Hello,

We are a toy company with our own moulding and assembly lines, and we need a new robot for the shelf next year. It is a remote-control toy on imitation tracks, for children from about five. It drives by itself on hard indoor floors and turns away from whatever it bumps into. The child doesn't steer. The remote sends eight commands for its programmes of movement, light and sound, and should work from anywhere in a living room, also from behind the robot.

The eyes, hands and track wheels light up. The arms swing at least 15 degrees each way as it drives. Children will also pose the arms by hand and turn the head, at least 15 degrees to each side, and nothing may break when they do.

The robot has to fit our carton: at most 270 mm high, 200 wide and 170 long. The remote may be 150 by 85 by 35 mm. Together, with cells, they should stay under 700 g. Driving speed should lie between 0.15 and 0.3 m/s.

The robot runs at 4.5 V, and both units use ordinary AA cells (IEC LR6, up to 14.5 mm across and 49.2 to 50.5 mm long). One set should last two hours of play in the robot. The cells must be reachable only with a tool, and no loose fastener may come away. Head, arms and sides must stand a push or pull of 70 N, and head and arms a twist of 0.45 N m.

We plan 100,000 a year. This is a cheap toy, so cost comes first wherever safety allows.

We have a toolroom, presses, moulding machines, and paint and printing lines. Our usual suppliers cover castings, turned and wire parts, springs, stampings, rubber, foam, textiles, packaging, electronics and motors.

Regards,
Product management

The designer's answer:

**What the email asks of the mechanism**

I estimate 520 g for the robot and 90 g for the remote, both with cells. The robot then weighs 5.1 N. Four cases size the parts: driving, driving against a wall, a 70 N push or pull, and a 0.45 N m twist on an arm or the head.

**Design decisions**

1. **Turning away without sensing.** Real belts with two motors would steer, but nobody asks for steering, and they need a second motor, gear train and driver. A bumper switch with a reversing motor needs a sensor and a steering trick. I choose a swivelling turret under the nose, driven by one motor that runs one way. The tracks are rigid relief on the shells. Two plain idlers carry the tail, 76 mm behind the turret.

2. **The turret.** An upright 2 mm shaft drives a crown wheel on the wheel axle, and the carrier hangs free on that shaft.
   - With about half the weight on the tyres and friction of 0.8, they skid at 5.1 / 2 × 0.8 = 2 N.
   - The motor gives 0.7 mN m when running. Through 45.6 to 1 and five meshes at 0.9 that is 19 mN m at the axle, or 1.8 N at a 10.2 mm tyre radius. At the driver's current limit it is 4.4 N.
   - So a blocked robot skids a tyre before the motor stalls, and the shaft's reaction walks the turret round to a free heading.
   - The shaft runs in an acetal bush 7.3 mm long. Skids 1 mm above the turret's roof catch it only in a knock, so they don't brake the swivel.

3. **Speed from few gear types.** A 130 motor runs at about 9,000 rpm under load. The stages are 3, 3.8, 1, 2 and 2, which makes 45.6 to 1 and 197 rpm at the wheels: 197 / 60 × 2π × 10.2 mm = 0.21 m/s. All teeth are module 0.5. One compound gear serves in three places, and one pinion and one crown wheel in two each. The motor lies lengthwise, which keeps the gearbox's body 20.6 mm wide, so the arm rods can climb on both sides of it.

4. **Arms from the same motor.** A second motor in the chest would let the arms move at rest, at the price of another motor, gears and driver. Instead, two more spur stages turn a crank shaft at 165 to 1, or 55 rpm. Cranks of 3 mm throw push two rods to 9 mm levers: asin(3/9) = 19.5 degrees each way, in opposition. The trade-off is that the arms swing only while the robot drives.

5. **Children's hands on the arms.** A rigid arm would pass 0.45 N m to the rod as 0.45 / 0.009 = 50 N, and on into small gear teeth. So a spring presses each lever against a flange on the hollow shoulder hub, and this clutch slips at an estimated 20 mN m. An arm of about 24 g held level needs some 7 mN m. Wires pass through the hub, so a lug and a rib stop the arm after about 314 degrees. At the stop, 0.45 N m on a mean radius of 8.5 mm is 53 N, or 14 MPa at the root of the acetal lug.

6. **The turning head.** A flanged tube is keyed into the head and turns in the torso against a foam ring. It stops at 20 degrees each way, where the twist puts 0.45 / 0.018 = 25 N on the lug.

7. **Shells parted front from rear.** Left and right halves would put a seam through the face and chest. Base, torso, head and arms are therefore split across the robot. The saw-toothed treads fall away from that seam both ways, so they draw from the mould. Walls are 1.6 to 1.7 mm, each seam has a stepped lip, and the screws that join the halves go in from behind. The torso closes round a lipped spigot on the hip, and two screws inside hold it.

8. **Cells behind a tool.** Three cells in series give 4.5 V. They lie across the floor pan, low down. Each door has two hooks and one waisted screw, whose thread can't fall back through the door's 2 mm hole. Sprung leaves take up the difference in cell length.

9. **Light, sound and wires.** Eight 5 mm LEDs at 15 mA light the eyes, hands and four track wheels. A 28 mm speaker sits over slots in the pan. The main board holds a stalled motor to 0.2 V / 0.27 Ω = 0.74 A and switches it off after a second. No wire enters the turret. A lead of four wires climbs the hip to a small chest board, which has a plug each for the eyes, the two hands and the back receiver. A lamp plug measures 4.1 mm across its corners and passes the hub's 4.5 mm bore. The battery plug is of a different family, so it fits only its own socket.

10. **The remote.** It has eight keys over one round board, two cells and an infrared LED in the nose. The aerial is a soft dummy that bends. A single receiver in the chest would save an opening and some wiring, but from behind it would depend on reflection from the walls. So a second one of the same kind looks out of the torso's back, at the same height. It is cemented in its hole, and three wires lead from it to the chest board. Each receiver only pulls the signal line low, so the two share it, and the lead up the hip keeps its four wires.

**How the pieces are made**

- Shells, pan, doors, turret, neck, trims, keys and gearbox halves: injection-moulded ABS. Side panels, face and hands are the same in translucent green, so that the lamps shine through. At 100,000 a year the tools pay, and the shapes need draft and even walls.
- Gears, cranks, rods, levers, hubs, bush and drive wheels: moulded acetal, which runs well on steel.
- Idlers: moulded PP. Tyres and aerial: moulded TPE.
- Silver trims: moulded separately and sprayed, so nothing is masked. Pegs are staked inside the shells; the ear caps are trapped by a groove.
- Contacts: stamped spring steel, nickel-plated. Shafts: cut steel wire, knurled where parts are pressed on.
- Clutch springs: coiled stainless wire. Neck ring: die-cut foam.
- Bought: motor, speaker, switches, LEDs, receivers, plugs, cells, gear pins, clips and screws. Forty screws are one size, 2.3 × 8.

**Order of assembly and service**

1. Press gears and wheels onto the axle and the turret shaft, and close the turret.
2. Lay pins, motor, turret and crank shaft in one gearbox half and press on the first crank. Add the gears, close the box, and fit the second crank and the rods.
3. Fit idlers, contacts, speaker, board and gearbox to the floor pan.
4. Plug in the base leads, slide the pan and side panels into the rear base shell, and close the front.
5. Build the arms round their clutches and the head round its face and neck.
6. Screw the chest to the hip. With the robot on its face, lay in arms and head; the levers click onto the rods. Plug in the leads, the last of them from the receiver cemented in the torso's back, and close the back.
7. Fit the robot's cells and door, assemble the remote, and test the two together.

The owner changes only cells. A repairer opens the shells with one screwdriver, from behind and below. The main and chest boards unplug, but the remote's board is soldered to its wires, and lamps, speaker, back receiver and staked trims are fixed for good.

**Check against the email**

- Height 270: met, 245 mm. Width 200: met, 178 mm over the arms. Length 170: met, about 150 mm over the cleats.
- Remote 150 × 85 × 35: met, about 129 × 76 × 30 mm with aerial and keys.
- Mass under 700 g: met on the estimate of 610 g; to be weighed.
- Speed 0.15 to 0.3 m/s: met by calculation at 4.5 V, 0.21 m/s. At the same load it falls to 0.15 m/s at about 3.4 V, so speed is to be logged as the cells run down; if it drops too soon, the gearing must be faster.
- Arm swing 15 degrees: met, 19.5 by geometry and about 18 after play, in any pose clear of the stops. Head 15 degrees: met, 20.
- Posing without damage: to be tested; clutch and neck friction are estimates.
- Turning away from obstacles: to be tested on several floors. The turret clears the floor by little more than 2 mm, so this is no carpet toy.
- 4.5 V, and AA cells of every permitted size: met. Cells of 14.5 mm have 15 mm across, and those of 49.2 to 50.5 mm lie between ribs 50.8 mm apart and leaves that relax to 47.9 mm. The leaves' set after many cell changes is to be tested.
- Two hours of play: to be tested. Motor and LEDs draw 0.35 + 0.12 = 0.47 A, and 1.5 Ah of usable charge would give about three hours. The controller adds 0.02 A and the speaker up to 0.36 A: with the loudest sound throughout, 1.5 / 0.85 is only 1.8 hours, so the programmes must ration it.
- Cells behind a tool, no loose fastener: met on both doors, by one screw each with a 2.3 mm thread behind a 2 mm hole.
- 70 N and 0.45 N m: to be tested, including the gear teeth with the turret held fast. Before that, the 70 N must be worked out through neck groove, shoulder collars and waist screws.
- Eight commands, and lights in eyes, hands and wheels: met in hardware, with eight keys and eight LEDs; the programmes themselves are still to be written.
- Remote from anywhere: to be tested. Straight behind the robot is 180 degrees off the chest receiver's axis, but 180 - 180 = 0 degrees off that of the back one. The worst place is straight to the side, 360 / 4 = 90 degrees off both, where reflection from the walls must still help. Range is to be tested in front, behind and from the sides. If the sides fall short, the remote needs a stronger emitter or the robot another receiver.
- Cheap: not costed; pieces, tools and assembly are to be priced before release.

design.py (build123d, millimetres) builds the pieces and their assembly, and ends with product, the parts list, where each made piece names the folder of its shop programs. Its other words: bodies: what moves as one, the first standing still; joins: how the copies of a body hold; joints: a tree, each at 0 in the pose drawn; flexible: thin and springy; stops: copies that meet at the end of a range; loops: pins that close a linkage; couples: gears, screws, belts and cables; rolls: how it runs on the floor; springs: their two ends; cables: drawn only; order: each copy with the way it comes from, and how far; show: about six seconds of the product at work; along: threaded on before the wire is fixed; beside: lies by the product; yearly: how many are made in a year; spec: the ratings, loads, sizes and flows of such a product; drives: what moves each axis; tools: tool points with their payload. Part 1 of 4:

FILE: design.py
"""Bump-and-go toy robot on imitation tracks, with its infrared remote. x is forward, y the robot's left, z up."""

import math
from functools import cache

from build123d import *


WALL, DRAFT, LEAN = 1.7, 0.6, 0.035  # shell wall; least draft in degrees; slope of sculpted shells at their seam
PLAY, CEMENT = 0.2, 0.05  # running clearance of moulded fits; gap under a trim or in a cemented joint
SCREW_D, SCREW_L, PILOT, PILOT_L, CLEAR = 2.3, 8, 1.84, 8, 2.6  # thread-forming screws and their holes
BOSS_D, WELL_D, WELL_FLOOR = 4.6, 5.2, 2  # screw bosses, and the wells that reach them from behind
BOSS_L, ARM_BOSS_L = 14, 10  # bosses of the front shells, hollow down to the wall
LIP_H, LIP_SKIN, LIP_PLAY = 0.9, 0.8, 0.1  # the stepped lip of each seam, and the skin that laps over it
PEG_D, PEG_HOLE, STAKE_D, STAKE_T = 2.1, 2.3, 4, 0.9  # pegs of the trims, and the heads that a hot punch gives them inside
LED_D = 5
CORNER_R, ROOT_R = 0.8, 0.4  # inside corners between walls, and at the roots of ribs

# Base. Side profiles are (x, z), each half measured outward from the seam.
POD_IN, POD_OUT, POD_TOP, KEEL = 30, 65, 79.3, 5.5
POD_LEAN = [(0, 0), (70, 0), (70, 47), (62.9, 82.5), (0, 82.5)]  # (y, z): the flank leans in at the top
TREAD_BAND, TREAD_RISE, CLEAT_RISE = 4.5, 0.7, 0.8
PLATES = {1: [((7.2 + 13 * k, 77.5 - 5.5 * k), (19 + 13 * k, 75 - 5.5 * k)) for k in range(5)] + [((72.2, 50), (82.5, 47))],
          -1: [((3 + 12 * k, 78.3 - 6.5 * k), (14 + 12 * k, 74.8 - 6.5 * k)) for k in range(4)] + [((51, 52.3), (61.5, 48))]}
POD_CAP = {1: [(0, POD_TOP), (6.2, 79.2)], -1: [(0, POD_TOP)]}
POD_NOSE = {1: [(84.6, 35), (84, 30), (82.6, 29.5), (81.3, 21), (80, 20.5)], -1: [(64, 37), (63.6, 32.6), (62.2, 32), (60.3, 20.5), (59, 20)]}
CHINE = {1: [(77.5, 14), (69, 7.3), (0, KEEL)], -1: [(57, 14), (50, 6.8), (0, KEEL)]}
KEEL_SLOPE = 0.026
BELLY = {1: [(0, 38), (30, 33), (77.3, 17)], -1: [(0, 38), (36, 33), (56.8, 18)]}
HOOD = {1: [(0, 60.6), (33, 60), (50, 57.5), (63.5, 37), (63.7, 36), (71, 21), (76, 20), (76.6, 14), (0, 13)],
        -1: [(0, 60.6), (28, 59.5), (46, 42), (55, 20), (54, 15), (0, 13)]}
FENDER = {1: [(0, 55), (60, 53.5, 17), (68, 30), (67.5, 16), (0, 14)], -1: [(0, 55), (42, 53.5, 16), (52, 26), (51, 16), (0, 14)]}
TUNNEL = {1: [(0, 54), (46, 52.5), (61, 37), (66, 17), (0, 15)], -1: [(0, 54), (29, 52.5), (44, 40), (50, 17), (0, 15)]}
BUMPER = [(55, 37.3), (83, 36.5, 12), (83, 12.5, 11.8), (55, 11.7)]
HOOD_Y, FENDER_Y, BUMPER_Y = 14.5, (11.5, 23.8), (11.8, 21.5)
HOOD_BEVEL = [(17, 5), (17, 54), (8.6, 64)]  # (y, z): along the hood's upper edges
HIP = [(46, 27, 22, 2), (76, 21, 17.7, 3), (96, 31, 24.5, 9)]  # z, reach, half width, corner
WAIST_Z, SPIGOT, SPIGOT_LIP = 93.5, (20, 18.3, 4, 3), 2  # the spigot that the torso closes round: reach, half width, corner, lean of its sides
WAIST_SCREWS, WAIST_TAB, WAIST_RIB_Y = [(5, 101.5), (-5, 101.5)], (9, 105.5), 9  # (y, z) of two screws into the torso, their tab, crush ribs
COMB_X, COMB_Z = (3, 6.5, 13.2), (91.9, 93.3)  # a comb in the waist keeps the rods upright: mouth, throat and end of its slots
DRUM_AT, DRUM_R, DRUM_W, KNOB_Z, KNOB_R = (20, 77.5), 15, 21, 72.5, 5.5
BADGE_W, BADGE_X, BADGE_TIP, BADGE_PEGS = 19, 31, 45, [(3.2, 52.5), (-3.2, 52.5)]  # pegs
BASE_SCREWS = [(46.5, 62, 30), (-46.5, 62, 30), (0, 83, 18)]  # y, z, and the x at which boss and well meet
PAN_EARS, EAR_Y, HEAD_SINK = (56, -43), 56.6, 2  # sunk screws from below into the floor pan

# Side panels
HUB_X, HUB_Z, HUB_R, COG_Z, COG_R = (61, -40), 31, 17.5, 58.5, 14
PANEL_Y, PANEL_T, PANEL_LAP, HUB_FACE = 62.2, 1.6, 1, 67.5
PANEL_RIVETS, PANEL_SEAMS = [(-21, 54), (33, 54)], [((22, 44), (21, 64)), ((-23, 44), (-29, 54)), ((40, 44), (45, 53))]
BEAM = (-21, 40, 19, 32, 42)  # x from and to; z of its foot, crease and top
LOUVRES, LOUVRE_PITCH = 6, 7
PANEL_BACK = PANEL_Y - PANEL_T - PLAY
PANEL_RIBS = {1: [(0, 71.5), (24, 62), (46, 53)], -1: [(0, 71.5), (22, 59.5), (38, 50)]}  # (x, z): ribs behind its upper edges
PANEL_PROPS, PROP_Z = (-26, -6, 13, 34), (9.8, 15)  # props on the floor pan behind its lower edge

PAN_X, PAN_Y, PAN_Z, PAN_T = (-48, 63.7), 53.2, 6.6, 1.6
PAN_TOP = PAN_Z + PAN_T
GATE_TAB_W, GATE_TAB_TOP, GATE_Z = 8, 10.8, 9.4  # a tab on the rear edge lifts the gate's stub over the base's floor
CELL_D, CELL_L, CELL_PITCH, CELL_X, CELL_Z = 14.3, 50.3, 15, -8, 9  # IEC LR6 (AA); heights in a bay count from the door's outer face
CONTACT_T, CONTACT_W, CONTACT_HOLE, CONTACT_SPAN, TAG = 0.25, 13.6, 1.5, (-7.3, 6.9), (3.4, 12.6)
BARB, BARB_SPAN = 0.25, (3.6, 6)  # on both edges of a bridge contact; they bite into its slot
LEAF_W, LEAF_ROOT, LEAF_L, LEAF_ANGLE, LEAF_R, LEAF_GAP = 6, -5.6, 7.6, 18, 1.2, 0.8
LEAF_FREE = 8  # degrees further than it sits, so that it presses on any LR6 cell from 49.2 to 50.5 long
LEAF_RISE = CONTACT_T + LEAF_R * (1 - math.cos(math.radians(LEAF_ANGLE))) + LEAF_L * math.sin(math.radians(LEAF_ANGLE))
BAY_Y, BAY_ROOF, BAY_WALL = CELL_L / 2 + LEAF_RISE - 0.15, 16.6, 1.4  # the leaves press on the cells
DOOR_LAP, DOOR_Y, DOOR_SCREW_Y, DOOR_TILT = 2.5, 33, 36, 35
DOOR_HOOK, HOOK_W, HOOK_TOP, DOOR_RIB_Y, DOOR_RIBS = 3, 10, 3.1, 24.4, (5.5, 4.4)  # square hooks; ribs between and beside the cells
CUP_D, CUP_TOP, WAIST_D, WAIST_L = 7.4, HEAD_SINK + 1.5, 1.7, 3  # the cup in a door, and the waist of its captive screw
RIM_Y, CROSS_RIB_X, RIB_T, RIB_TOP = 51.6, 13, 1.2, 14
IDLER_X, IDLER_Y, SPEAKER_AT, SPEAKER_D = -36, 42, (39, 36.8), 28
BOARD_X, BOARD_Y, BOARD_Z, BOARD_T, BOARD_CORNER = (-24, 52), (-56.5, -32.5), 16.2, 1.6, 1
BOARD_HOLES, SWITCH_AT, SWITCH_PITCH, SWITCH_HOLE = [(-19.5, -44.5), (30, -44.5)], (43, -44.5), 4.7, 1.6
BATTERY_PLUG, BATTERY_PITCH, BATTERY_PLUG_H = (-19.3, -36), 2.5, 9.8  # JST XH: it fits no other socket, and no other plug fits its own
PLUGS = {"motor": (-11.6, -36), "speaker": (-4.6, -36), "left hubs": (16, -36), "right hubs": (46, -53)}
WAIST_PLUG, PLUG_PITCH, PLUG_H = (-17.5, -53), 2, 8  # JST PH
WAIST_LEAD = {"VCC": "red", "GND": "black", "UPPER": "blue", "IR": "white"}  # from pin 1 on, at both ends

MODULE, PINION, SHIFT, SPUR, BIG_CROWN, CROWN, BACKLASH = 0.5, 10, 0.3, 38, 30, 20, 0.08
SHAFT_D, SHORT_SHAFT, CRANK_SHAFT, GEAR_PIN_L, SHAFT_CHAMFER = 2, 21.5, 22, 22, 0.25
RUN_D, PRESS_D, PRESS_D_ABS = 2.1, 1.94, 1.97  # bores that set a mesh; bores pressed on a knurl, in acetal and in ABS
IDLER_LUGS = [(IDLER_Y - SHORT_SHAFT / 2, IDLER_Y - 5.5), (IDLER_Y + 5.5, IDLER_Y + SHORT_SHAFT / 2)]
PRESSURE = math.radians(20)
MESH = MODULE * ((SPUR + PINION) / 2 + SHIFT)  # pinion to spur wheel
CROWN_TIP, CROWN_ROOT, CROWN_BACK, CROWN_HUB = 2.15, 3.35, 4.65, 7.7  # from the axis of the pinion that drives it
CROWN_FACE = 1.1  # teeth beyond the pitch circle
GATE_R, GATE_GROOVE = 3.6, (2.2, 0.4)  # a compound gear's gate, and the groove in the gearbox's wall in which its stub runs free
GATE_FLAT = 0.4  # on the bush's collar and a wheel's bead, so that the gate's stub lies within the round
GEAR_W, GEAR_L, GEAR_FACE, PINION_L, CRANK_GEAR_Y, CRANK_GEAR_L = 1.8, 9.5, 8.55, 4.5, -6.1, 5
TURRET_X, TURRET_R, TURRET_Z, TURRET_TOP, WHEEL_R, WHEEL_Y, WHEEL_W = 40, 20, 3.6, 21.8, 10, 11.1, 3.7
TURRET_GAP, TURRET_BEAD = 1.3, (1.2, 0.6)  # round the turret, and the bead round its opening
TYRE_T, TYRE_GRIP, TYRE_BEAD = 1.6, 0.25, 0.4  # it is stretched 3% onto its wheel, whose bead lies in its groove
# The turret leans on its shaft alone, 2.2 degrees at most, so that nothing brakes its swivel. Skids catch it at 3.8 degrees, in a knock.
SKID_R, SKID_Z, PROP_Y = 15, TURRET_TOP + 1, 7  # and ribs that take a push from above to the gearbox
BUSH_D, BUSH_COLLAR, COLLAR_Z = 4.4, 7.4, (24, 25.2)  # the shaft's bush, shut in between the gearbox halves
TURRET_SCREWS, CHEEK_Y, WELL_TOP = [(12.5, 3.5), (-12.5, -3.5)], (CROWN_HUB + PLAY, CROWN_HUB + PLAY + 1.2), 6.2
WHEEL_HUB = WHEEL_Y - CHEEK_Y[1] - PLAY
AXLE_L = 2 * (WHEEL_Y + WHEEL_W)
GEAR_Z, CRANK_X, THROW, LEVER = 37, 9, 3, 9
SHAFT_FOOT = GEAR_Z - CROWN_ROOT - SHORT_SHAFT  # crown wheel and pinion are pressed flush with the turret shaft's ends
TURRET_BOSS = SHAFT_FOOT + PINION_L + PLAY
BOX_IN, BOX_OUT, BOX_FEET, FOOT_Z = 8.8, 10.3, [(-22, 16.5), (21, 16.5)], 33
BOX_EARS = [((-18, 51.5), (-18, 48.5)), ((33, 51.5), (33, 48.5)), ((54.5, 37), (51.5, 37))]
BOX = [(-32.6, 25.2, 2.5), (51.8, 25.2, 11.6), (51.8, 48.8, 11.6), (28.9, 48.8, CORNER_R), (15.5, 69.9, 11.4), (-2.8, 69.9, 11.4), (-2.8, 48.8, CORNER_R),
    (-32.6, 48.8, 2.5)]
MOTOR_X, MOTOR_D, MOTOR_FLATS, MOTOR_L = -6, 20.1, 15.1, 25  # 130 can
ROD_HEAD, FORK_MOUTH = 5.6, 2.7  # the rocker's fork clicks over the rod's pin
ROD_Y, ROD_T, ROD_PIN, ROD_EYE, CRANK_D, CRANK_PIN, CRANK_HUB, PIN_SCREW = 12.6, 2, 3, 7.2, 11, 4.4, 4, (2, 4)
FRONT_GEAR = (TURRET_X, GEAR_Z)
MIDDLE_GEAR = (TURRET_X - MODULE * SPUR, GEAR_Z)
FIRST_GEAR = (MIDDLE_GEAR[0] - MESH, GEAR_Z)
UPPER_GEAR = (MIDDLE_GEAR[0] - MESH * math.sin(math.radians(27)), GEAR_Z + MESH * math.cos(math.radians(27)))
GEAR_PINS, UPPER_FACE = [FIRST_GEAR, MIDDLE_GEAR, FRONT_GEAR, UPPER_GEAR], 1.3
CRANK_Z = UPPER_GEAR[1] + math.sqrt(MESH ** 2 - (UPPER_GEAR[0] - CRANK_X) ** 2)

# Torso, about the shoulder axis. Rows are z, half width, reach in front, reach behind
SHOULDER_Z = 133.5
FLOOR_Z = WAIST_Z - SHOULDER_Z
ROD_L = math.hypot(THROW, SHOULDER_Z - CRANK_Z)
TORSO = [(-43, 25.5, 32.5, 27), (-33, 28, 38, 32), (-21, 33, 42, 37), (-7, 34, 41, 37), (6, 34, 34, 33), (15, 33, 25, 25), (20, 27, 17, 17),
    (20.6, 14, 8, 8)]
COLLAR, COLLAR_W, COLLAR_RISE = [(32.3, 30), (31.8, 16), (17.8, -19.5, 22)], 6.5, 2.2
LAPEL = [(15.5, -3), (14, 9.5), (20.5, 21), (21, 30), (28, 30), (27, 12)]
SHIELD = [(8.5, 8, 0.6), (12.5, -3.5, 0.6), (6, -10.5, 11)]
TRIM_T, TRIM_EDGE, ARCH = 1.3, [(25, -39.6), (15, -13), (13, 0), (11, 15)], (15.5, 13)
SHOULDER = [(18.8, 28), (18.8, 35.5, 0.8), (17.6, 36), (17.6, 44, 11), (12.3, 50), (12.3, 53.6, 1.4), (8, 54)]  # radius, y
TORSO_SCREWS = [(20, -26, 18), (-20, -26, 18), (22.3, 12.7, 6), (-22.3, 12.7, 6)]
TRIM_PEGS, SHIELD_PEGS = [(0, -24), (24.5, -14), (-24.5, -14)], [(5, 0), (-5, 0)]
EYELET_Z, RECEIVER_D, RECEIVER_L, RECEIVER_X, RECEIVER_PITCH = -16, 3, 5.3, (39.7, 35.2), 1.27  # in front and behind, a dome stands out of the collar's hole
# The chest board carries the receiver and the sockets of the upper body. It is seen from behind, about the receiver
CHEST_X, CHEST_BOARD, CHEST_HOLES, CHEST_PLUG, RECEIVER_HOLE = 31.5, (-16, 16, -11, 10), [(12, -1.5), (-12, -1.5)], (0, -6.6), 0.7
LAMP_PLUGS, LAMP_PITCH, LAMP_PLUG_H = {"eyes": (0, 6), "left mitten": (-8, 6), "right mitten": (8, 6)}, 1, 6.3  # JST SH
# A lamp plug, 3 by 2.8, passes the bore of the hub
BACK_PLUG, RECEIVER_LEGS = (-10, -7.5), RECEIVER_X[0] - CHEST_X + BOARD_T + 1  # JST SH with three ways, for the receiver in the back
HUB_D, HUB_SPIGOT, HUB_BORE, HUB_FLANGE, HUB_COLLAR, HUB_KEY, HUB_END = 12, 8, 4.7, (19, 21), (49.8, 51.8), (58, 63), 68
CLIP_Y, ROCKER_Y, CLUTCH_D, SPRING_D, SPRING_WIRE, SPRING_FREE = 4.5, 15, 17, 10, 0.8, 20  # slip clutch
CLIP_GROOVE, CLIP_D, CLIP_T = 7, 14, 0.9  # DIN 6799 size 7
STOP_Y, STOP_LUG, STOP_RIB, STOP_R = (33, 38), 1.7, 1, 7  # a lug on each hub and a rib behind it save the wires: half widths
SPRING_L = ROCKER_Y - CLIP_Y - CLIP_T

# Neck and head, about the ear axis. Rows are y, lowest and highest z, reach in front, reach behind.
EAR_Z, NECK_D, NECK_GROOVE, NECK_BORE, NECK_TURN = 197.5, 34, 31, 28, 20
NECK_LIP, LEDGE_LEAD, SHOULDER_CONE = 148.2, 0.8, 0.12  # the rib that presses its friction ring, and its lead-in; shoulders are a little conical
# foam, stretched 3% and squeezed by a third; reach and half width of the stop lug
NECK_RING, NECK_RING_T, NECK_LUG = (30, 36), 2, (20.5, 3)
NECK_Z = (145.4, 147, 149.8, 162, 166, 167.6)  # lower flange, groove, barrel, groove, upper flange
HEAD = [(0, -33.5, 47, 49, 40), (11, -33.5, 47, 49, 40), (23, -33, 43, 44, 37), (32, -31.5, 35, 35, 31), (38, -26, 25, 25, 23), (40, -14, 14, 13, 13)]
HEAD_LIP_H = 0.6  # a short lip, so that the skin over it fills at the crown, far from the gate
HEAD_GATE_Y = (17.2, 18.8)  # a level pad under the neck's ring takes the gate
JAW_RISE, JAW_FULL, JAW_CORE_Y = 0.8, 5.4, 33
JAW = {1: [(-9, -10.5), (18, -12.5), (31, -20.5), (31.3, -25), (40, -29), (60, -31)], -1: [(-9, -11), (15, -11.5), (60, -26)]}
EYE_Y, EYE_Z, EYE_SIZE, EYE_X, EYE_TURN, EYE_LED_X = 22, 6, (10.3, 12.5), 43.9, 33.5, 31.3
FLANGE_X = 27.5  # behind the eyes the insert's flange ends in a land
SMILE = [(23.5, -3), (23.5, -13, 1), (11.5, -19.5, 38)], [(9.5, -13.2, 30), (18, -8.6, 0.8), (18, -3)]  # lower and upper edge
STRIPE_Y, STRIPE_W, STRIPE_X = 20, 4.6, (29, 27)  # ribs over the crown
# y, lower and upper z, reach
BROW = [(0, 24.3, 33, 47.6), (12, 24.3, 33, 47.6), (23, 23.5, 32, 41.5), (31, 19, 27.5, 33.5), (36.5, 12, 21, 27), (38, 9.5, 16.5, 21.5)]
BROW_EDGES = [(55, 22.8), (38.5, 22.2, 10), (21.2, 7), (16, 7)], [(12, 16), (31, 32.6, 14), (55, 33.6)]  # lower and upper, from the side
BROW_PEGS, BROW_WALL, BROW_CORE_Y = [(12, 27.5), (-12, 27.5)], 1.5, 21
HEAD_SCREWS = [(22, 27, 20), (-22, 27, 20), (24, -24, 20), (-24, -24, 20)]
EAR_SEAT, EAR_FACE, EAR_NECK, EAR_GROOVE = (19.5, 40.9), (13, 50.5), 16.6, 38  # radius, y

# Arms, about the shoulder axis, hanging plumb. Rows as for the torso.
ARM_Y, ARM_POSE, ARM_WALL, STUB_D, CUFF_Z = 77.3, 30, 1.6, 18.6, -40
STUB_END = SHOULDER[-1][1] + 0.5 - ARM_Y
ARM = [(-43, 9.7, 9.6, 9.6), (-33, 10.2, 11, 12), (-20, 11.4, 13.5, 17), (-6, 11.9, 15, 20), (5, 11.5, 14.5, 17), (12, 9.5, 10, 11),
    (14.5, 4, 3.5, 3.5)]
ARM_SCREWS, ARM_PEGS, MITTEN_LED_Z = [(3, -4, 3), (3, -19, 2)], [(0, 1), (0, -28)], -34
# z, y, half depth, half width
MITTEN = [(-40.2, 0, 8.6, 9), (-44, 0.4, 8.8, 9.8), (-49, 1.2, 8.8, 10.3), (-55, 2, 8.4, 9.4), (-60.5, 2, 7.3, 8.2), (-64.3, 1.8, 5.2, 6),
    (-65.8, 1.8, 2.9, 3.4), (-66.2, 1.8, 0.9, 1.1)]
THUMB, MITTEN_TURN = ((-6.4, -46), (-8.5, -56), 3.2), 30  # the thumb points forward and inward, and swings clear of the pod
WRIST = 8  # radius over the rounded corners of the hexagon that keys it

# Remote, about the middle of its keypad, at its seam. Rows are y, half width, height above, depth below
REMOTE = [(-77, 20, 8, 9), (-75.5, 27, 13, 15), (-62, 28.5, 14, 16), (-46, 27, 14, 16), (-34, 25.5, 14.5, 16), (-16, 33, 15.5, 16), (4, 36, 16, 16),
    (22, 30, 15, 15), (32, 17, 10, 10), (34, 7, 5, 5)]
REMOTE_AT, DECK, REMOTE_FOOT, REMOTE_BAY = (-45, 118), 13.6, -13.5, -36
KEYS, KEY_D, KEY_RING, KEY_GAP, KEY_TOP, KEY_TRAVEL = 7, 17.5, (12, 22.5), 2.6, 16.6, 0.25
KEY_FLANGE = (DECK - WALL - 1.4, DECK - WALL - 0.4)  # with room above, so that no key is held down
REMOTE_BOARD_D, REMOTE_BOARD_Z, REMOTE_BOARD_HOLES, TACT_H = 48, 4.7, [(9.5, 4), (-9.5, 4)], 4.3
CELL_PADS, EMITTER_PADS = (21, 4.8), (3, 11.3)  # for wires, left and right of the middle, clear of the cell bay's roof
REMOTE_SCREWS, AERIAL_X, EMITTER_Y = [(15.5, 22.5), (-15.5, 22.5), (23.3, -60), (-23.3, -60)], -24, 29.5
EMITTER_RIB_Y, EMITTER_RIB_Z = 20, (-3.4, 1.5)  # a rib behind the emitter: its rear edge, the floor of its notch and its top
AERIAL_Y, AERIAL_R = (24.2, 27.2, 29, 52), (3.9, 3, 3.8, 2.2)  # its flange and neck inside the collar, then its root and tip


# ---------------------------------------------------------------- sketches and bodies

PLANES = {"X": Plane.YZ, "Y": Plane((0, 0, 0), (1, 0, 0), (0, -1, 0)), "Z": Plane.XY}
CUT, KEEP = Mode.SUBTRACT, Mode.INTERSECT


def station(axis, at):
    """The sketch plane across an axis; it shows (y, z), (x, z) or (x, y)."""
    return PLANES[axis].offset(-at if axis == "Y" else at)


def outline(corners, grow=0.0):
    """A closed outline through corners (u, v) or (u, v, radius), grown outward."""
    if sum(a[0] * b[1] - b[0] * a[1] for a, b in zip(corners, corners[1:] + corners[:1])) < 0:
        corners = corners[::-1]
    spots, bends = [Vector(c[0], c[1]) for c in corners], []
    for k, corner in enumerate(corners):
        come, go = (spots[k] - spots[k - 1]).normalized(), (spots[(k + 1) % len(spots)] - spots[k]).normalized()
        spot = spots[k] + Vector(come.Y + go.Y, -come.X - go.X) * (grow / (1 + come.dot(go)))
        turn = math.atan2(come.cross(go).Z, come.dot(go))
        if len(corner) < 3:
            bends.append([spot])
            continue
        radius = max(corner[2] + math.copysign(1, turn) * grow, 0.15)
        back = radius * math.tan(abs(turn) / 2)
        bends.append([spot - come * back, spot + (go - come).normalized() * radius * (1 / math.cos(turn / 2) - 1), spot + go * back])
    edges = []
    for bend, after in zip(bends, bends[1:] + bends[:1]):
        edges += [Edge.make_three_point_arc(*bend)] if len(bend) == 3 else []
        edges.append(Edge.make_line(bend[-1], after[0]))
    return Wire(edges)


def both(half):
    """An outline that is symmetric about its v axis."""
    return [*half, *((-c[0], *c[1:]) for c in half[::-1] if c[0])]


def oblong(u0, u1, v0, v1, *radius):
    return [(u0, v0, *radius), (u1, v0, *radius), (u1, v1, *radius), (u0, v1, *radius)]


def slope(length, draft=DRAFT):
    return abs(length) * math.tan(math.radians(draft))


def prism(axis, corners, start, end, draft=0.0, grow=0.0):
    """An outline extruded along an axis; with draft it narrows on its way."""
    first, last = station(axis, start) * outline(corners, grow), station(axis, end)
    if not draft:
        return Solid.extrude(Face(first), last.origin - station(axis, start).origin)
    return Solid.make_loft([first, last * outline(corners, grow - slope(end - start, draft))], ruled=True)


def pin(axis, at, d, start, end, draft=0.0):
    """A round pin, boss or hole of diameter d at its start."""
    a, b = (station(axis, s).from_local_coords(at) for s in (start, end))
    plane = Plane(a, x_dir=(0, 0, -1) if axis == "X" else (-1, 0, 0), z_dir=b - a)
    return Solid.make_cone(d / 2, d / 2 - slope(end - start, draft), abs(end - start), plane) if draft else Solid.make_cylinder(d / 2,
        abs(end - start), plane)


def turned(axis, profile):
    """A profile of (radius, place along the axis) revolved about Y or Z."""
    section = Face(outline([(-c[0], *c[1:]) for c in profile]))
    return Solid.revolve(section, 360, Axis.Y) if axis == "Y" else Solid.revolve(PLANES["Y"] * section, 360, Axis.Z)


def oval(axis, sections, ruled=True):
    """A loft through ellipses: (place along the axis, u, v, half size in u, half size in v)."""
    unit = [(math.cos(k * math.pi / 8), math.sin(k * math.pi / 8)) for k in range(16)]
    return Solid.make_loft([station(axis, s) * Wire([Edge.make_spline([(u + a * c, v + b * r) for r, c in unit], periodic=True,
        parameters=list(range(17)))])
                            for s, u, v, a, b in sections], ruled)


def belt(circles, grow=0.0):
    """The outline round circles (u, v, radius), taken anticlockwise."""
    ways = [math.atan2(b[1] - a[1], b[0] - a[0]) - math.acos((a[2] - b[2]) / math.dist(a[:2], b[:2]))
        for a, b in zip(circles, circles[1:] + circles[:1])]
    on = lambda c, angle: (c[0] + (c[2] + grow) * math.cos(angle), c[1] + (c[2] + grow) * math.sin(angle))
    edges = []
    for k, circle in enumerate(circles):
        a, sweep = ways[k - 1], (ways[k] - ways[k - 1]) % math.tau
        edges += [Edge.make_three_point_arc(on(circle, a), on(circle, a + sweep / 2), on(circle, ways[k])),
            Edge.make_line(on(circle, ways[k]), on(circles[(k + 1) % len(circles)], ways[k]))]
    return Face(Wire(edges))


def box(x0, x1, y0, y1, z0, z1):
    return Solid.make_box(abs(x1 - x0), abs(y1 - y0), abs(z1 - z0), Plane((min(x0, x1), min(y0, y1), min(z0, z1))))


def whole(first, *more):
    return first.fuse(*more)


def creases(shape, inward=True):
    """The edges at which two faces meet in a sharp inside corner, or else in a sharp outside one."""
    sides = {}
    for face in shape.faces():
        for edge in face.edges():
            sides.setdefault(edge, []).append((face.normal_at(edge @ 0.5), edge % 0.5))
    turns = {edge: a[0].cross(b[0]).dot(a[1]) for edge, (a, *others) in sides.items() for b in others}
    return ShapeList(edge for edge, turn in turns.items() if (-turn if inward else turn) > 0.5)


def rounded(solid, radius, where=lambda edge: True):
    """A solid with its sharp outside edges rounded. Cut from a piece, it leaves round inside corners."""
    return solid.fillet(radius, creases(solid, inward=False).filter_by(where)) if radius else solid


def seam_band(room, outer, inner, plane=Plane.YZ):
    """The strip of a seam that lies between two depths under the skin; room gives the bodies of a shell, grown."""
    sheet = Face.make_rect(600, 600, plane)
    outside, within = ([face for body in room(-depth) for face in (body & sheet).faces()] for depth in (outer, inner))
    return (Sketch() + outside - within).faces()


def rebate(room, grow=0.0, plane=Plane.YZ, height=LIP_H):
    """The step in a rear shell that takes the lip of the front one."""
    return [Solid.extrude(face, plane.z_dir * (height + LIP_PLAY + grow + 1)).translate(-plane.z_dir)
        for face in seam_band(room, LIP_SKIN - grow, WALL + 0.3 + LIP_PLAY + grow, plane)]


def lipped(side, room, plane=Plane.YZ, height=LIP_H):
    """The side of the seam on which a shell is modelled, with its lip or its step. Rear shells are turned round when they are placed."""
    half = plane * box(-200, 200, -200, 200, 0, 150)
    if side < 0:
        return half.cut(*rebate(room, plane=plane, height=height))
    return half.fuse(*(Solid.extrude(face, plane.z_dir * -height) for face in seam_band(room, LIP_SKIN + LIP_PLAY, WALL + 0.3, plane)))


def layer(z0, z1):
    """A level slab with draft on both faces."""
    return prism("Y", [(-10, z0 - slope(10)), (60, z0 + slope(60)), (60, z1 - slope(60)), (-10, z1 + slope(10))], -100, 100)


def blended(rows):
    """Rows with their corners rounded off."""
    out = [rows[0]]
    for k, (a, b) in enumerate(zip(rows, rows[1:])):
        out.append(tuple((p + q) / 2 for p, q in zip(a, b)))
        out.append(tuple((p + 6 * q + r) / 8 for p, q, r in zip(a, b, rows[k + 2])) if k + 2 < len(rows) else b)
    return out


def swell(rows, along, across, grow=0.0, lean=LEAN):
    """A sculpted body that swells toward +x. Rows: place, lowest and highest edge, root, reach, fullness below and above, shift of the peak."""
    along, across, out, grid = Vector(along), Vector(across), Vector(1, 0, 0), []
    for place, low, high, root, reach, below, above, shift in blended(rows):
        line = []
        for k in range(15):
            c, s = math.cos(k * math.pi / 14), math.sin(k * math.pi / 14)
            full = (above + below) / 2 + (above - below) / 2 * math.sin(c * math.pi / 2)
            f = (abs(c) ** full + abs(s) ** full) ** (-1 / full)
            rise = (reach - root) * s * f
            line.append(along * place + across * ((high + low) / 2 + ((high - low) / 2 - lean * rise) * c * f + shift * s ** 4) + out * (root + rise))
        grid.append([line[0] + (across * lean - out) * (line[0] - line[1]).length, *line,
            line[-1] - (across * lean + out) * (line[-1] - line[-2]).length])

    def way(points, k):
        a, b = points[k] - points[max(k - 1, 0)], points[min(k + 1, len(points) - 1)] - points[k]
        return a * (b.length / a.length) + b * (a.length / b.length) if a.length and b.length else a + b

    sections = []
    for i, line in enumerate(grid):
        points = [p - way([g[j] for g in grid], i).cross(way(line, j)).normalized() * grow * along.cross(across).X for j, p in enumerate(line)]
        if i in (0, len(grid) - 1):
            level = sum(p.dot(along) for p in points) / len(points)
            points = [p + along * (level - p.dot(along)) for p in points]
        sections.append(Wire([Edge.make_spline(points, parameters=list(range(len(points)))), Edge.make_line(points[-1], points[0])]))
    return Solid.make_loft(sections)


def inside(middle, features):
    """Bosses and ribs, ended in the middle of the wall that carries them."""
    limit = whole(middle, box(-60, 1, -120, 120, -120, 120))
    return [feature & limit for feature in features]


def screw_posts(side, places):
    """Bosses in a front shell; in a rear shell, the tubes that reach out to them."""
    return [pin("X", (y, z), BOSS_D, meet, 90, -DRAFT) if side > 0 else pin("X", (y, z), WELL_D + 2.4, -meet - 1, 90, -DRAFT) for y, z, meet in places]


def pilot(axis, at, mouth, way, depth=PILOT_L):
    """The hole in which a screw forms its thread."""
    return pin(axis, at, PILOT, mouth, mouth + way * depth, DRAFT)


def screw_holes(side, places, depth=BOSS_L):
    if side > 0:
        return [pilot("X", (y, z), meet, 1, depth) for y, z, meet in places]
    return [whole(pin("X", (y, z), BOSS_D + 0.25, -meet - 2, -meet), pin("X", (y, z), CLEAR, -meet - 1, 5),
        pin("X", (y, z), WELL_D, WELL_FLOOR - meet, 90, -DRAFT)) for y, z, meet in places]


def pegs(places, body, wall, reach, staked):
    """From a trim through the wall of a shell, whose grown body is given. Staked, each has a head inside; as moulded, it is longer by as much."""
    out, area = [], lambda d: math.pi * d * d / 4
    for at in places:
        head = (pin("X", at, STAKE_D, 1, 70) & body(-wall)) - body(-wall - STAKE_T)
        tip = head.center().X + head.volume * (0.5 / area(STAKE_D) - 1 / area(PEG_D))
        peg = pin("X", at, PEG_D - 0.05, tip, 70, -DRAFT) & body(reach)
        out.append(whole(peg, pin("X", at, STAKE_D, 1, 70) & body(-wall)) - body(-wall - STAKE_T) if staked else peg)
    return out


def lamp_socket(axis, at, mouth, root):
    """A tube for a 5 mm LED, and its bore."""
    return pin(axis, at, LED_D + 2.4, mouth, root, -DRAFT), pin(axis, at, LED_D + 0.2, mouth, mouth + math.copysign(7.8, root - mouth), DRAFT)


# ---------------------------------------------------------------- base


def closed(profile):
    """A side profile that starts and ends at the seam, carried on past it."""
    (a, b), (c, d) = profile[:2], profile[-2:]
    return [(-8, a[1] + 8 * (a[1] - b[1]) / b[0]), *profile[1:-1], (-8, d[1] + 8 * (d[1] - c[1]) / c[0])]


def lump(profile, y0, y1, grow=0.0, swell=0.0, draft=DRAFT):
    """A side profile between two flanks that close in away from the seam."""
    flanks = [(-10, y0 - slope(10, draft)), (95, y0 + slope(95, draft)), (95, y1 - slope(95, draft)), (-10, y1 + slope(10, draft))]
    return prism("Y", profile, y0 - 2, y1 + 2, grow=grow + swell) & prism("Z", flanks, 0, 100, grow=grow)


def pod_profile(side):
    return closed([*POD_CAP[side], *(p for plate in PLATES[side] for p in plate), *POD_NOSE[side], *CHINE[side]])


def hip_section(reach, half, corner, lean=1):
    narrow = half - slope(reach - corner, lean)
    return [(-9, -half - slope(9, lean)), (reach - corner, -narrow), (reach, corner - narrow), (reach, narrow - corner), (reach - corner, narrow),
        (-9, half + slope(9, lean))]


@cache
def base_body(side, grow=0.0, radius=0.0):
    """Pods, belly, hood, fenders and hip column as one body; as the hollow of a shell, it has a radius on its edges."""
    left = [lump(pod_profile(side), POD_IN, POD_OUT, grow) & prism("X", POD_LEAN, -12, 95, DRAFT, grow), lump(closed(FENDER[side]), *FENDER_Y, grow)]
    section = lambda size: [(x, y, 2 * radius - grow) if radius and x > 0 else (x, y) for x, y in hip_section(*size)]
    hip = Solid.make_loft([station("Z", h) * outline(section(size), grow) for h, *size in HIP], ruled=True) & layer(0, WAIST_Z + grow)
    hood = rounded(lump(closed(HOOD[side]), -HOOD_Y, HOOD_Y, grow, draft=1.2), radius, lambda edge: edge.center().X > 0)
    x, z = DRUM_AT
    middle = [lump(closed([*BELLY[side], *CHINE[side]]), -POD_IN - 9, POD_IN + 9, grow),
              hood & prism("X", both(HOOD_BEVEL), -12, 95, 1.2, grow), lump(closed(TUNNEL[side]), -20, 20, grow),
              rounded(hip, radius, lambda edge: edge.center().Z > WAIST_Z - 2 * WALL and edge.center().X > 0),
              pin("Y", (0, KNOB_Z), 2 * (KNOB_R + grow), -POD_IN - 4, POD_IN + 4),
                  prism("Z", hip_section(*SPIGOT), 86, WAIST_Z + (3 if grow >= 0 else 14), grow=grow)]
    if side > 0:
        left.append(lump(BUMPER, *BUMPER_Y, grow))
        r, w = DRUM_R + grow, DRUM_W / 2 + grow
        middle.append(Location((x, 0, z)) * rounded(turned("Y", [(0, -w - 2), (r, -w), (r, w), (0, w + 2)]), radius))
    left = [rounded(part, radius) for part in left]
    return whole(*left, *(part.mirror(Plane.XZ) for part in left), *middle)


def treads(side):
    """The raised middle of the left track, and a trapezoid cleat on each plate but the topmost at the rear."""
    y = (POD_IN + POD_OUT) / 2
    parts = [lump(pod_profile(side), POD_IN + TREAD_BAND, POD_OUT - TREAD_BAND, swell=TREAD_RISE)
        & prism("Y", [(-10, 12.5), (95, 14), (95, 90), (-10, 90)], 0, 70)]
    for (x0, z0), (x1, z1) in [*PLATES[side], (PLATES[side][-1][1], POD_NOSE[side][0]), POD_NOSE[side][2:4]][side < 0:]:
        length, nose = math.dist((x0, z0), (x1, z1)), z0 - z1 > 7
        cleat = prism("Z", [(1.5 if nose else -1, -8.5), (0.7 * length, -5), (0.7 * length, 5), (1.5 if nose else -1, 8.5)], 0.2,
            TREAD_RISE + CLEAT_RISE, 20)
        parts.append(Location((x0, y, z0), (0, math.degrees(math.atan2(z0 - z1, x1 - x0)), 0)) * cleat)
    return parts


def window(grow=0.0):
    """The opening for a side panel, seen from the side."""
    return belt([(HUB_X[0], HUB_Z, HUB_R + 0.5), (0, COG_Z, COG_R + 2), (HUB_X[1], HUB_Z, HUB_R + 0.5), (0, HUB_Z, HUB_R + 1.3)], grow)


def pan_outline():
    (x0, x1), y = PAN_X, PAN_Y
    return [(x0, slope(x0) - y, 2), (0, -y), (x1, slope(x1) - y, 2), (x1, y - slope(x1), 2), (0, y), (x0, y - slope(x0), 2)]


def base_notches(side, grow=0.0):
    """Openings for the panels and the floor pan."""
    panel = Solid.extrude(station("Y", 61.5) * window(grow), (0, 9, 0))
    notches = [panel, panel.mirror(Plane.XZ), prism("Z", pan_outline(), 0, 10, grow=0.3 + grow)]
    return notches if side > 0 else [notch.mirror(Plane.YZ) for notch in notches]


def floor_z(x):
    return KEEL + KEEL_SLOPE * abs(x)


def shelf_z(x):
    return floor_z(x) + HEAD_SINK + 1.5


def pan_screw_seats(side):
    x = abs(PAN_EARS[side < 0])
    return [whole(pin("Z", (x, y), 5, -15, floor_z(x) + HEAD_SINK), pin("Z", (x, y), CLEAR, 0, shelf_z(x) + 0.1)) for y in (EAR_Y, -EAR_Y)]


def shelf(side):
    """The step inside the left pod on which an ear of the floor pan lies."""
    x = abs(PAN_EARS[side < 0]) - 3.8
    return prism("Y", [(x, 0), (90, 0), (90, shelf_z(90)), (x, shelf_z(x))], 50, 64) & prism("X", oblong(PAN_Y + 0.1, EAR_Y + 3.6, -1, 20), x - 1,
        91, -DRAFT)


def base_room(grow):
    return [base_body(1, grow)]


def rod_comb():
    """Two slots with flared mouths, across the front of the waist."""
    (mouth, throat, end), y0, y1 = COMB_X, ROD_Y - PLAY, ROD_Y + ROD_T + PLAY
    half = [(SPIGOT[1] - 1, SPIGOT[0] - 4), (SPIGOT[1] - 1, mouth - 1.3), (y1 + 0.07, throat), (y1, end), (y0, end), (y0 - 0.07, throat), (y0 - 1.5, mouth),
        (y0 - 2.6, mouth), (y0 - 3.4, end)]
    return prism("Z", [(x, y) for y, x in both([(SPIGOT[1] - 4, SPIGOT[0] - 1), *half])], 80, 100) & layer(*COMB_Z)


def base_shell(side):
    nose, reach = HUB_X[side < 0] * side + HUB_R - 3, SPIGOT[0]
    ribs = [prism("X", oblong(PANEL_BACK - RIB_T, PANEL_BACK, 20, 42), nose, 90, -DRAFT), shelf(side),  # ribs behind the panel's flange
            *(prism("X", oblong(PANEL_BACK - RIB_T, PANEL_BACK, z, z + 14), x, x + 30, -DRAFT) for x, z in PANEL_RIBS[side])]
    if side > 0:  # a prop just over the gearbox's nose, and a web from the screw boss to the pod's roof
        y, z, meet = BASE_SCREWS[0]
        ribs += [prism("X", oblong(PROP_Y - RIB_T / 2, PROP_Y + RIB_T / 2, BOX[2][1] + 0.25, 62), TURRET_X - 3.8, 90, -DRAFT),
                 prism("X", oblong(y - RIB_T / 2, y + RIB_T / 2, z + 1.6, 85), meet + 1.5, 60, -DRAFT)]
    seat = WAIST_Z + slope(reach) + 0.03  # crush ribs that wedge the torso's floor under the spigot's lip
    crush = [(reach - 1, WAIST_Z - 1), (reach - 1, seat + 0.01), (reach + 4, seat - 0.05), (reach + 7, WAIST_Z - 0.5), (reach + 7, WAIST_Z - 1)]
    with BuildPart() as shell:
        add(base_body(side))
        # the floor of the trough between pod and fender
        fillet(creases(shell.part).filter_by(lambda edge: FENDER_Y[1] - 1 < abs(edge.center().Y) < POD_IN + 1 and edge.center().Z < 40 and edge.length > 15),
            CORNER_R)
        add([part for tread in treads(side) for part in (tread, tread.mirror(Plane.XZ))])
        add(prism("Z", hip_section(*SPIGOT), 90, 100, grow=SPIGOT_LIP) & layer(WAIST_Z + WALL + 0.02, WAIST_Z + 4))
        add([prism("Y", crush, y - RIB_T / 2, y + RIB_T / 2) for y in (WAIST_RIB_Y, -WAIST_RIB_Y)])
        if side > 0:  # three ribs and a dimple on the nose
            add([prism("Y", [(62, 35.5), (65.8, 35), (72.8, 20.5), (70, 19)], y - 1.1, y + 1.1) for y in (-6, 0, 6)])
            add(Solid.make_sphere(2.8, Plane((63.2, 0, 41.5))), mode=CUT)
            add(prism("X", both([(WAIST_TAB[0], WAIST_Z + 3), (*WAIST_TAB, 2.5)]), reach - WALL - 0.5, reach))
        add(base_body(side, -WALL, CORNER_R), mode=CUT)
        add([part & base_body(side, -WALL / 2) for rib in ribs for part in (rib, rib.mirror(Plane.XZ))])
        add(lipped(side, base_room), mode=KEEP)
        add(inside(base_body(side, -WALL / 2), screw_posts(side, BASE_SCREWS)))
        add([*base_notches(side), *pan_screw_seats(side)], mode=CUT)
        add(screw_holes(side, BASE_SCREWS), mode=CUT)
        if side > 0:
            add(rod_comb())
            add([*(pin("X", at, PEG_HOLE, 48, 62) for at in BADGE_PEGS), *(pin("X", at, CLEAR, reach - 4, reach + 1) for at in WAIST_SCREWS)], mode=CUT)
    return shell.part


def make_base_front():
    return base_shell(1)


def make_base_rear():
    return base_shell(-1)


def make_base_badge(staked=True):
    """A tongue that lies over the hood's crease."""
    hood = closed(HOOD[1])
    with BuildPart() as badge:
        add(prism("Y", hood, -12, 12, grow=1.1))
        add(prism("X", both([(BADGE_W / 2 + 0.5, 65), (BADGE_W / 2, 56, 20), (4.6, BADGE_TIP, 6.8)]), BADGE_X, 70, DRAFT, 0.2), mode=KEEP)
        add(prism("Y", hood, -13, 13, grow=CEMENT), mode=CUT)
        add(pegs(BADGE_PEGS, lambda grow: prism("Y", hood, -12, 12, grow=grow), WALL, 0.7, staked))
    return badge.part


def panel_room():
    """Hollows behind the wheels, the cog and the beam of the left panel."""
    x0, x1, foot, crease, top = BEAM
    back = PANEL_Y - PANEL_T - 1
    return [*(rounded(pin("Y", (x, HUB_Z), 2 * HUB_R - 3.2, back, HUB_FACE - 2.8, 2), CORNER_R) for x in HUB_X),
        pin("Y", (0, COG_Z), 2 * COG_R - 7, back, PANEL_Y - 0.4, 2),
            prism("X", [(back, foot + 1.5), (HUB_FACE - 3.6, foot + 1.8), (HUB_FACE - 3.6, crease - 0.3), (PANEL_Y - 1.4, top - 1.5),
                (back, top - 1)], x0, x1) & prism("Y", oblong(x0 + 1.5, x1 - 1.5, 0, top + 5), back, HUB_FACE, 2)]


def side_panel(mirrored):
    x0, x1, foot, crease, top = BEAM
    face, beam, middle = HUB_FACE, HUB_FACE - 2, (x0 + x1) / 2 - 2
    wheel = turned("Y", [(0, PANEL_Y - 1), (HUB_R, PANEL_Y - 1), (HUB_R - 0.3, face - 0.6, 1.6), (10.8, face - 0.9), (10.3, face - 1.6),
        (9.2, face - 1.6), (8.6, face, 0.8), (0, face)])
    dents = [Rot(Y=30 * k) * pin("Y", (13.4, 0), 3.2, face - 1.5, face + 1, -20) for k in range(12)]
    dents += [pin("Y", (0, 0), 2.4, face - 0.6, face + 1, -20), *(Rot(Y=45 * k) * pin("Y", (5, 0), 1.6, face - 0.6, face + 1, -20) for k in range(8))]
    cog = turned("Y", [(0, PANEL_Y - 1), (COG_R - 1.8, PANEL_Y - 1), (COG_R - 2, face - 2.2, 0.6), (9.6, face - 2.2), (8.4, face - 4), (6, face - 4),
        (5.4, face - 2.8), (0, face - 2.8)])
    lobes = [Rot(Y=30 * k) * prism("Y", oblong(COG_R - 3, COG_R, -1.9, 1.9, 0.9), PANEL_Y - 0.5, face - 2.8, 4) for k in range(12)]
    sockets = [lamp_socket("Y", (x, HUB_Z), face - 9.8, face - 2) for x in HUB_X]
    with BuildPart() as panel:
        extrude(station("Y", PANEL_Y) * window(PANEL_LAP), PANEL_T)
        extrude(station("Y", PANEL_Y + 1.4) * (window(-0.15) - window(-1.3)), 1.6)  # bead that fills the opening's edge
        add([Location((x, 0, HUB_Z)) * wheel.cut(*dents) for x in HUB_X])
        add(Location((0, 0, COG_Z)) * cog.fuse(*lobes))
        add(prism("X", [(PANEL_Y - 1, foot - 0.2), (beam, foot), (beam, crease), (PANEL_Y + 0.3, top), (PANEL_Y - 1, top + 0.1)], x0, x1)
            & prism("Y", oblong(x0, x1, 0, top + 5), PANEL_Y - 1, face, 2))
        louvres = [middle + (k - (LOUVRES - 1) / 2) * LOUVRE_PITCH for k in range(LOUVRES)]
        add([prism("Y", [(x - 0.6, foot + 1), (x + 2.2, foot + 1), (x + 0.8, crease - 2), (x - 2, crease - 2)], beam - 0.5, beam + 0.8, 10)
            for x in louvres])
        add([prism("Y", oblong(x, x + 1.8, foot - 4.6, foot + 0.5), PANEL_Y - 0.5, PANEL_Y + 0.6) for x in range(x0 + 4, x1 - 1, 4)])
        add([*(pin("Y", (middle + s * 24, 26), 3.6, beam - 0.5, beam + 0.7, 25) for s in (1, -1)),
            *(pin("Y", at, 5.6, PANEL_Y - 0.5, PANEL_Y + 0.8, 30) for at in PANEL_RIVETS)])
        add([prism("Y", [(a[0] - 0.35, a[1]), (a[0] + 0.35, a[1]), (b[0] + 0.35, b[1]), (b[0] - 0.35, b[1])], PANEL_Y - 0.3, PANEL_Y + 1)
            for a, b in PANEL_SEAMS], mode=CUT)
        add(panel_room(), mode=CUT)
        add([tube for tube, _ in sockets])
        add([bore for _, bore in sockets], mode=CUT)
        if mirrored:
            mirror(about=Plane.XZ, mode=Mode.REPLACE)
    return panel.part


def make_left_panel():
    return side_panel(False)


def make_right_panel():
    return side_panel(True)


# ---------------------------------------------------------------- floor pan and cells


def cell_places(count):
    return [(k - (count - 1) / 2) * CELL_PITCH for k in range(count)]


def door_outline(count):
    x = count * CELL_PITCH / 2 + DOOR_LAP
    return both([(x, -DOOR_Y, 1.5), (x, DOOR_Y, 1.5), (4.5, DOOR_Y), (4.5, DOOR_SCREW_Y + 4.2, 3)])


def bay_body(count, grow=0.0):
    """The outside of a bay for cells along y, with the ledge and the screw boss for its door."""
    x = count * CELL_PITCH / 2 + BAY_WALL
    return whole(prism("Z", oblong(-x, x, -BAY_Y - BAY_WALL - 0.2, BAY_Y + BAY_WALL + 0.2), 1, BAY_ROOF + BAY_WALL + grow, DRAFT, grow),
                 prism("Z", door_outline(count), 0.3, 3 + grow, grow=1.5 + grow),
                     pin("Z", (0, DOOR_SCREW_Y), CUP_D + 3.2 + 2 * grow, 1, CUP_TOP + 1.4 + grow, DRAFT),
                 pin("Z", (0, DOOR_SCREW_Y), BOSS_D + 0.2 + 2 * grow, 1, CUP_TOP + PILOT_L + 1.2 + grow, DRAFT))


def bay(count):
    """The same, rounded along its roof and where its walls meet the ledge."""
    body = rounded(bay_body(count), BAY_WALL, lambda edge: edge.center().Z > BAY_ROOF)
    return body.fillet(BAY_WALL / 2, creases(body).filter_by(lambda edge: abs(edge.center().Z - 3) < 0.1 and abs(edge.center().Y) < DOOR_Y - 3))


def hook_places(count):
    return [s * (count - 1) * CELL_PITCH * 0.45 for s in (1, -1)]


def hook_pockets(count, grow=0.0):
    w = HOOK_W / 2 + 0.3 + grow
    return [box(c - w, c + w, -DOOR_Y - DOOR_HOOK - 0.5 - grow, -DOOR_Y + 3.6 + grow, PAN_T, HOOK_TOP + 1.4) for c in hook_places(count)]

def bay_room(count, tags, ends):
    """What is cut from a bay. tags: where single contacts pass its roof; ends: where two contacts share an end wall."""
    x, lip = count * CELL_PITCH / 2, BAY_Y - 0.85
    dividers = [prism("Z", oblong(c - 0.7, c + 0.7, -18, 18), BAY_ROOF + 1, CELL_Z + 2.6, DRAFT) for c in cell_places(count - 1)]
    corner = [(x - 2.8, lip - 1.4), (x + 1, lip - 1.4), (x + 1, BAY_Y + 1), (x - 0.68, BAY_Y + 1), (x - 0.68, lip), (x - 2.8, lip)]
    ribs = [prism("Z", [(s * u, t * v) for u, v in corner], BAY_ROOF + 1, 2.5, DRAFT) for s in (1, -1) for t in (1, -1)]
    ribs += [prism("Z", [(c + u, t * v) for u, v in both([(2.4, lip - 1.4), (2.4, lip), (0.68, lip), (0.68, BAY_Y + 1)])], BAY_ROOF + 1, 2.5, DRAFT)
        for c, t in ends]
    room = prism("Z", oblong(-x, x, -BAY_Y - 0.2, BAY_Y + 0.2), 0, BAY_ROOF, DRAFT).cut(*dividers)
    room = rounded(room, BAY_WALL / 2, lambda edge: edge.center().Z > BAY_ROOF - 0.1)
    return [room.cut(*ribs), prism("Z", door_outline(count), -4, PAN_T, grow=PLAY),
            pin("Z", (0, DOOR_SCREW_Y), CUP_D + 0.6, 1, CUP_TOP, DRAFT), pilot("Z", (0, DOOR_SCREW_Y), CUP_TOP, 1),
            *hook_pockets(count),
            *(box(c - TAG[0] / 2 - 0.1, c + TAG[0] / 2 + 0.1, t * lip, t * (BAY_Y + 0.02), BAY_ROOF - 1, BAY_ROOF + 3) for c, t in tags)]


def door(count):
    tip, under, edge = -DOOR_Y - DOOR_HOOK, PAN_T + 0.1, count * CELL_PITCH / 2 - 0.9
    hook = [(-DOOR_Y + 2.2, 1), (-DOOR_Y + 2.2, HOOK_TOP), (tip, HOOK_TOP), (tip, under + 0.4), (tip + 0.4, under), (-DOOR_Y, under), (-DOOR_Y, 1)]
    ribs = [(x, DOOR_RIBS[0]) for x in cell_places(count - 1)] + [(x, DOOR_RIBS[1]) for x in (edge, -edge)]
    with BuildPart() as lid:
        add(prism("Z", door_outline(count), 0, PAN_T - 0.05))
        add([prism("X", hook, c - HOOK_W / 2, c + HOOK_W / 2) for c in hook_places(count)])
        add([prism("Z", oblong(x - RIB_T / 2, x + RIB_T / 2, -DOOR_RIB_Y, DOOR_RIB_Y), 1, top, DRAFT) for x, top in ribs])
        add(pin("Z", (0, DOOR_SCREW_Y), CUP_D, 1, CUP_TOP, 1))
        # the thread cannot fall back through
        add([pin("Z", (0, DOOR_SCREW_Y), 4.9, -1, HEAD_SINK, 1), pin("Z", (0, DOOR_SCREW_Y), WAIST_D + 0.3, 1, 5)], mode=CUT)
        add([box(-7, 7, y, y + 1.2, -1, 0.4) for y in (20, 23, 26)], mode=CUT)
    return lid.part


def make_battery_door():
    return door(3)


def contact_outline(count):
    x, (low, high) = (count - 1) * CELL_PITCH / 2 + CONTACT_W / 2, CONTACT_SPAN
    barb = [(x, BARB_SPAN[0]), (x + BARB, BARB_SPAN[0]), (x, BARB_SPAN[1])] * (count > 1)
    return both([(x, low, 0.5), *barb, (x, high, 0.5)] + [(TAG[0] / 2, high, 0.3), (TAG[0] / 2, TAG[1], 0.8)] * (count == 1))


def contact_hole(count):
    """The solder eye, or a pilot hole."""
    return 0, TAG[1] - 1.7 if count == 1 else 4.5


def leaf_slot(x):
    """The slot that frees a leaf, in the flat."""
    w, tip, root = LEAF_W / 2, LEAF_ROOT + math.radians(LEAF_ANGLE) * (LEAF_R + CONTACT_T / 2) + LEAF_L, LEAF_ROOT - 0.5
    half = [(w, tip, 0.3), (w, root, 0.3), (w + LEAF_GAP, root, 0.3), (w + LEAF_GAP, tip + LEAF_GAP, 0.5)]
    return [(x + u, *rest) for u, *rest in both(half)]


def contact(count):
    """A plate with one leaf for each cell that it touches; the single one has a solder tag."""
    a, centre = math.radians(LEAF_ANGLE), Vector(LEAF_ROOT, LEAF_R + CONTACT_T)
    arc = lambda r, f: centre + Vector(math.sin(a * f), -math.cos(a * f)) * r
    run, outer = Vector(math.cos(a), math.sin(a)) * LEAF_L, LEAF_R + CONTACT_T
    with BuildPart() as plate:
        extrude(Face(outline(contact_outline(count))), CONTACT_T)
        for x in cell_places(count):
            add([prism("Z", leaf_slot(x), -1, 1), box(x - LEAF_W / 2 - 0.4, x + LEAF_W / 2 + 0.4, LEAF_ROOT, LEAF_ROOT + LEAF_L + 0.8, -1, 1)],
                mode=CUT)
            with BuildSketch(Plane.YZ.offset(x)):
                with BuildLine():
                    ThreePointArc(arc(outer, 0), arc(outer, 0.5), arc(outer, 1))
                    Polyline(arc(outer, 1), arc(outer, 1) + run, arc(LEAF_R, 1) + run, arc(LEAF_R, 1))
                    ThreePointArc(arc(LEAF_R, 1), arc(LEAF_R, 0.5), arc(LEAF_R, 0))
                    Line(arc(LEAF_R, 0), arc(outer, 0))
                make_face()
            extrude(amount=LEAF_W / 2, both=True)
        add(pin("Z", contact_hole(count), CONTACT_HOLE, -1, 1), mode=CUT)
    return plate.part


def make_end_contact():
    return contact(1)


def make_bridge_contact():
    return contact(2)


BAY_AT = Location((CELL_X, 0, PAN_Z))


def pan_ear(x, y):
    """It lies on a shelf in a base shell, and takes a screw from below."""
    s, seat = math.copysign(1, y), lambda at: shelf_z(at) + 0.02
    under = prism("Y", [(x - 3, 0), (x + 3, 0), (x + 3, seat(x + 3)), (x - 3, seat(x - 3))], -70, 70) - prism("Z", pan_outline(), -1, 14)
    tab = prism("Z", oblong(x - 2.5, x + 2.5, s * 50.4, s * (EAR_Y + 2.5)), PAN_Z, 12.4, 1) - under
    tie = prism("Z", oblong(x - RIB_T / 2, x + RIB_T / 2, s * RIM_Y, y - s * 1.5), 12, RIB_TOP - 0.2, DRAFT)
    return whole(tab, tie, pin("Z", (x, y), BOSS_D, 12, seat(x) + 8.4, DRAFT)) - pilot("Z", (x, y), seat(x) - 0.1, 1, 7.4)


def pan_ribs(s):
    """On each side a rim from ear to ear, a rib from it to the cell bay, and a web from the bay to the tall post."""
    t, (post_x, post_y), foot = RIB_T / 2 + 0.1, BOX_FEET[1], PAN_TOP - 0.5
    return [prism("Z", oblong(PAN_EARS[1] - 1, PAN_EARS[0] + 1, s * (RIM_Y - t), s * (RIM_Y + t)), foot, RIB_TOP, DRAFT),
            prism("Z", oblong(CROSS_RIB_X - t, CROSS_RIB_X + t, s * (BAY_Y + 0.8), s * RIM_Y), foot, RIB_TOP - 0.2, DRAFT),
            prism("Z", oblong(CELL_X + 1.5 * CELL_PITCH + 0.6, post_x - 1.8, s * (post_y - t), s * (post_y + t)), foot,
                PAN_Z + BAY_ROOF, DRAFT)]


def under_props():
    """The room under the panel props, where they overhang the pan."""
    return [box(x - 1.5, x + 1.5, s * RIM_Y, s * (PANEL_BACK + 1), 0, PROP_Z[0]) - prism("Z", pan_outline(), -1, 14) for x in PANEL_PROPS for s in (1, -1)]


def post_cores():
    """The two tall posts under the gearbox are hollow from below."""
    (x, y) = BOX_FEET[1]
    return [pin("Z", (x, s * y), 2.5, PAN_Z, FOOT_Z - PILOT_L - 1.2, DRAFT) for s in (1, -1)]


def idler_bores():
    return [pin("Y", (IDLER_X, WHEEL_R), PRESS_D_ABS, s * (IDLER_LUGS[0][0] - 0.3), s * 80) for s in (1, -1)]
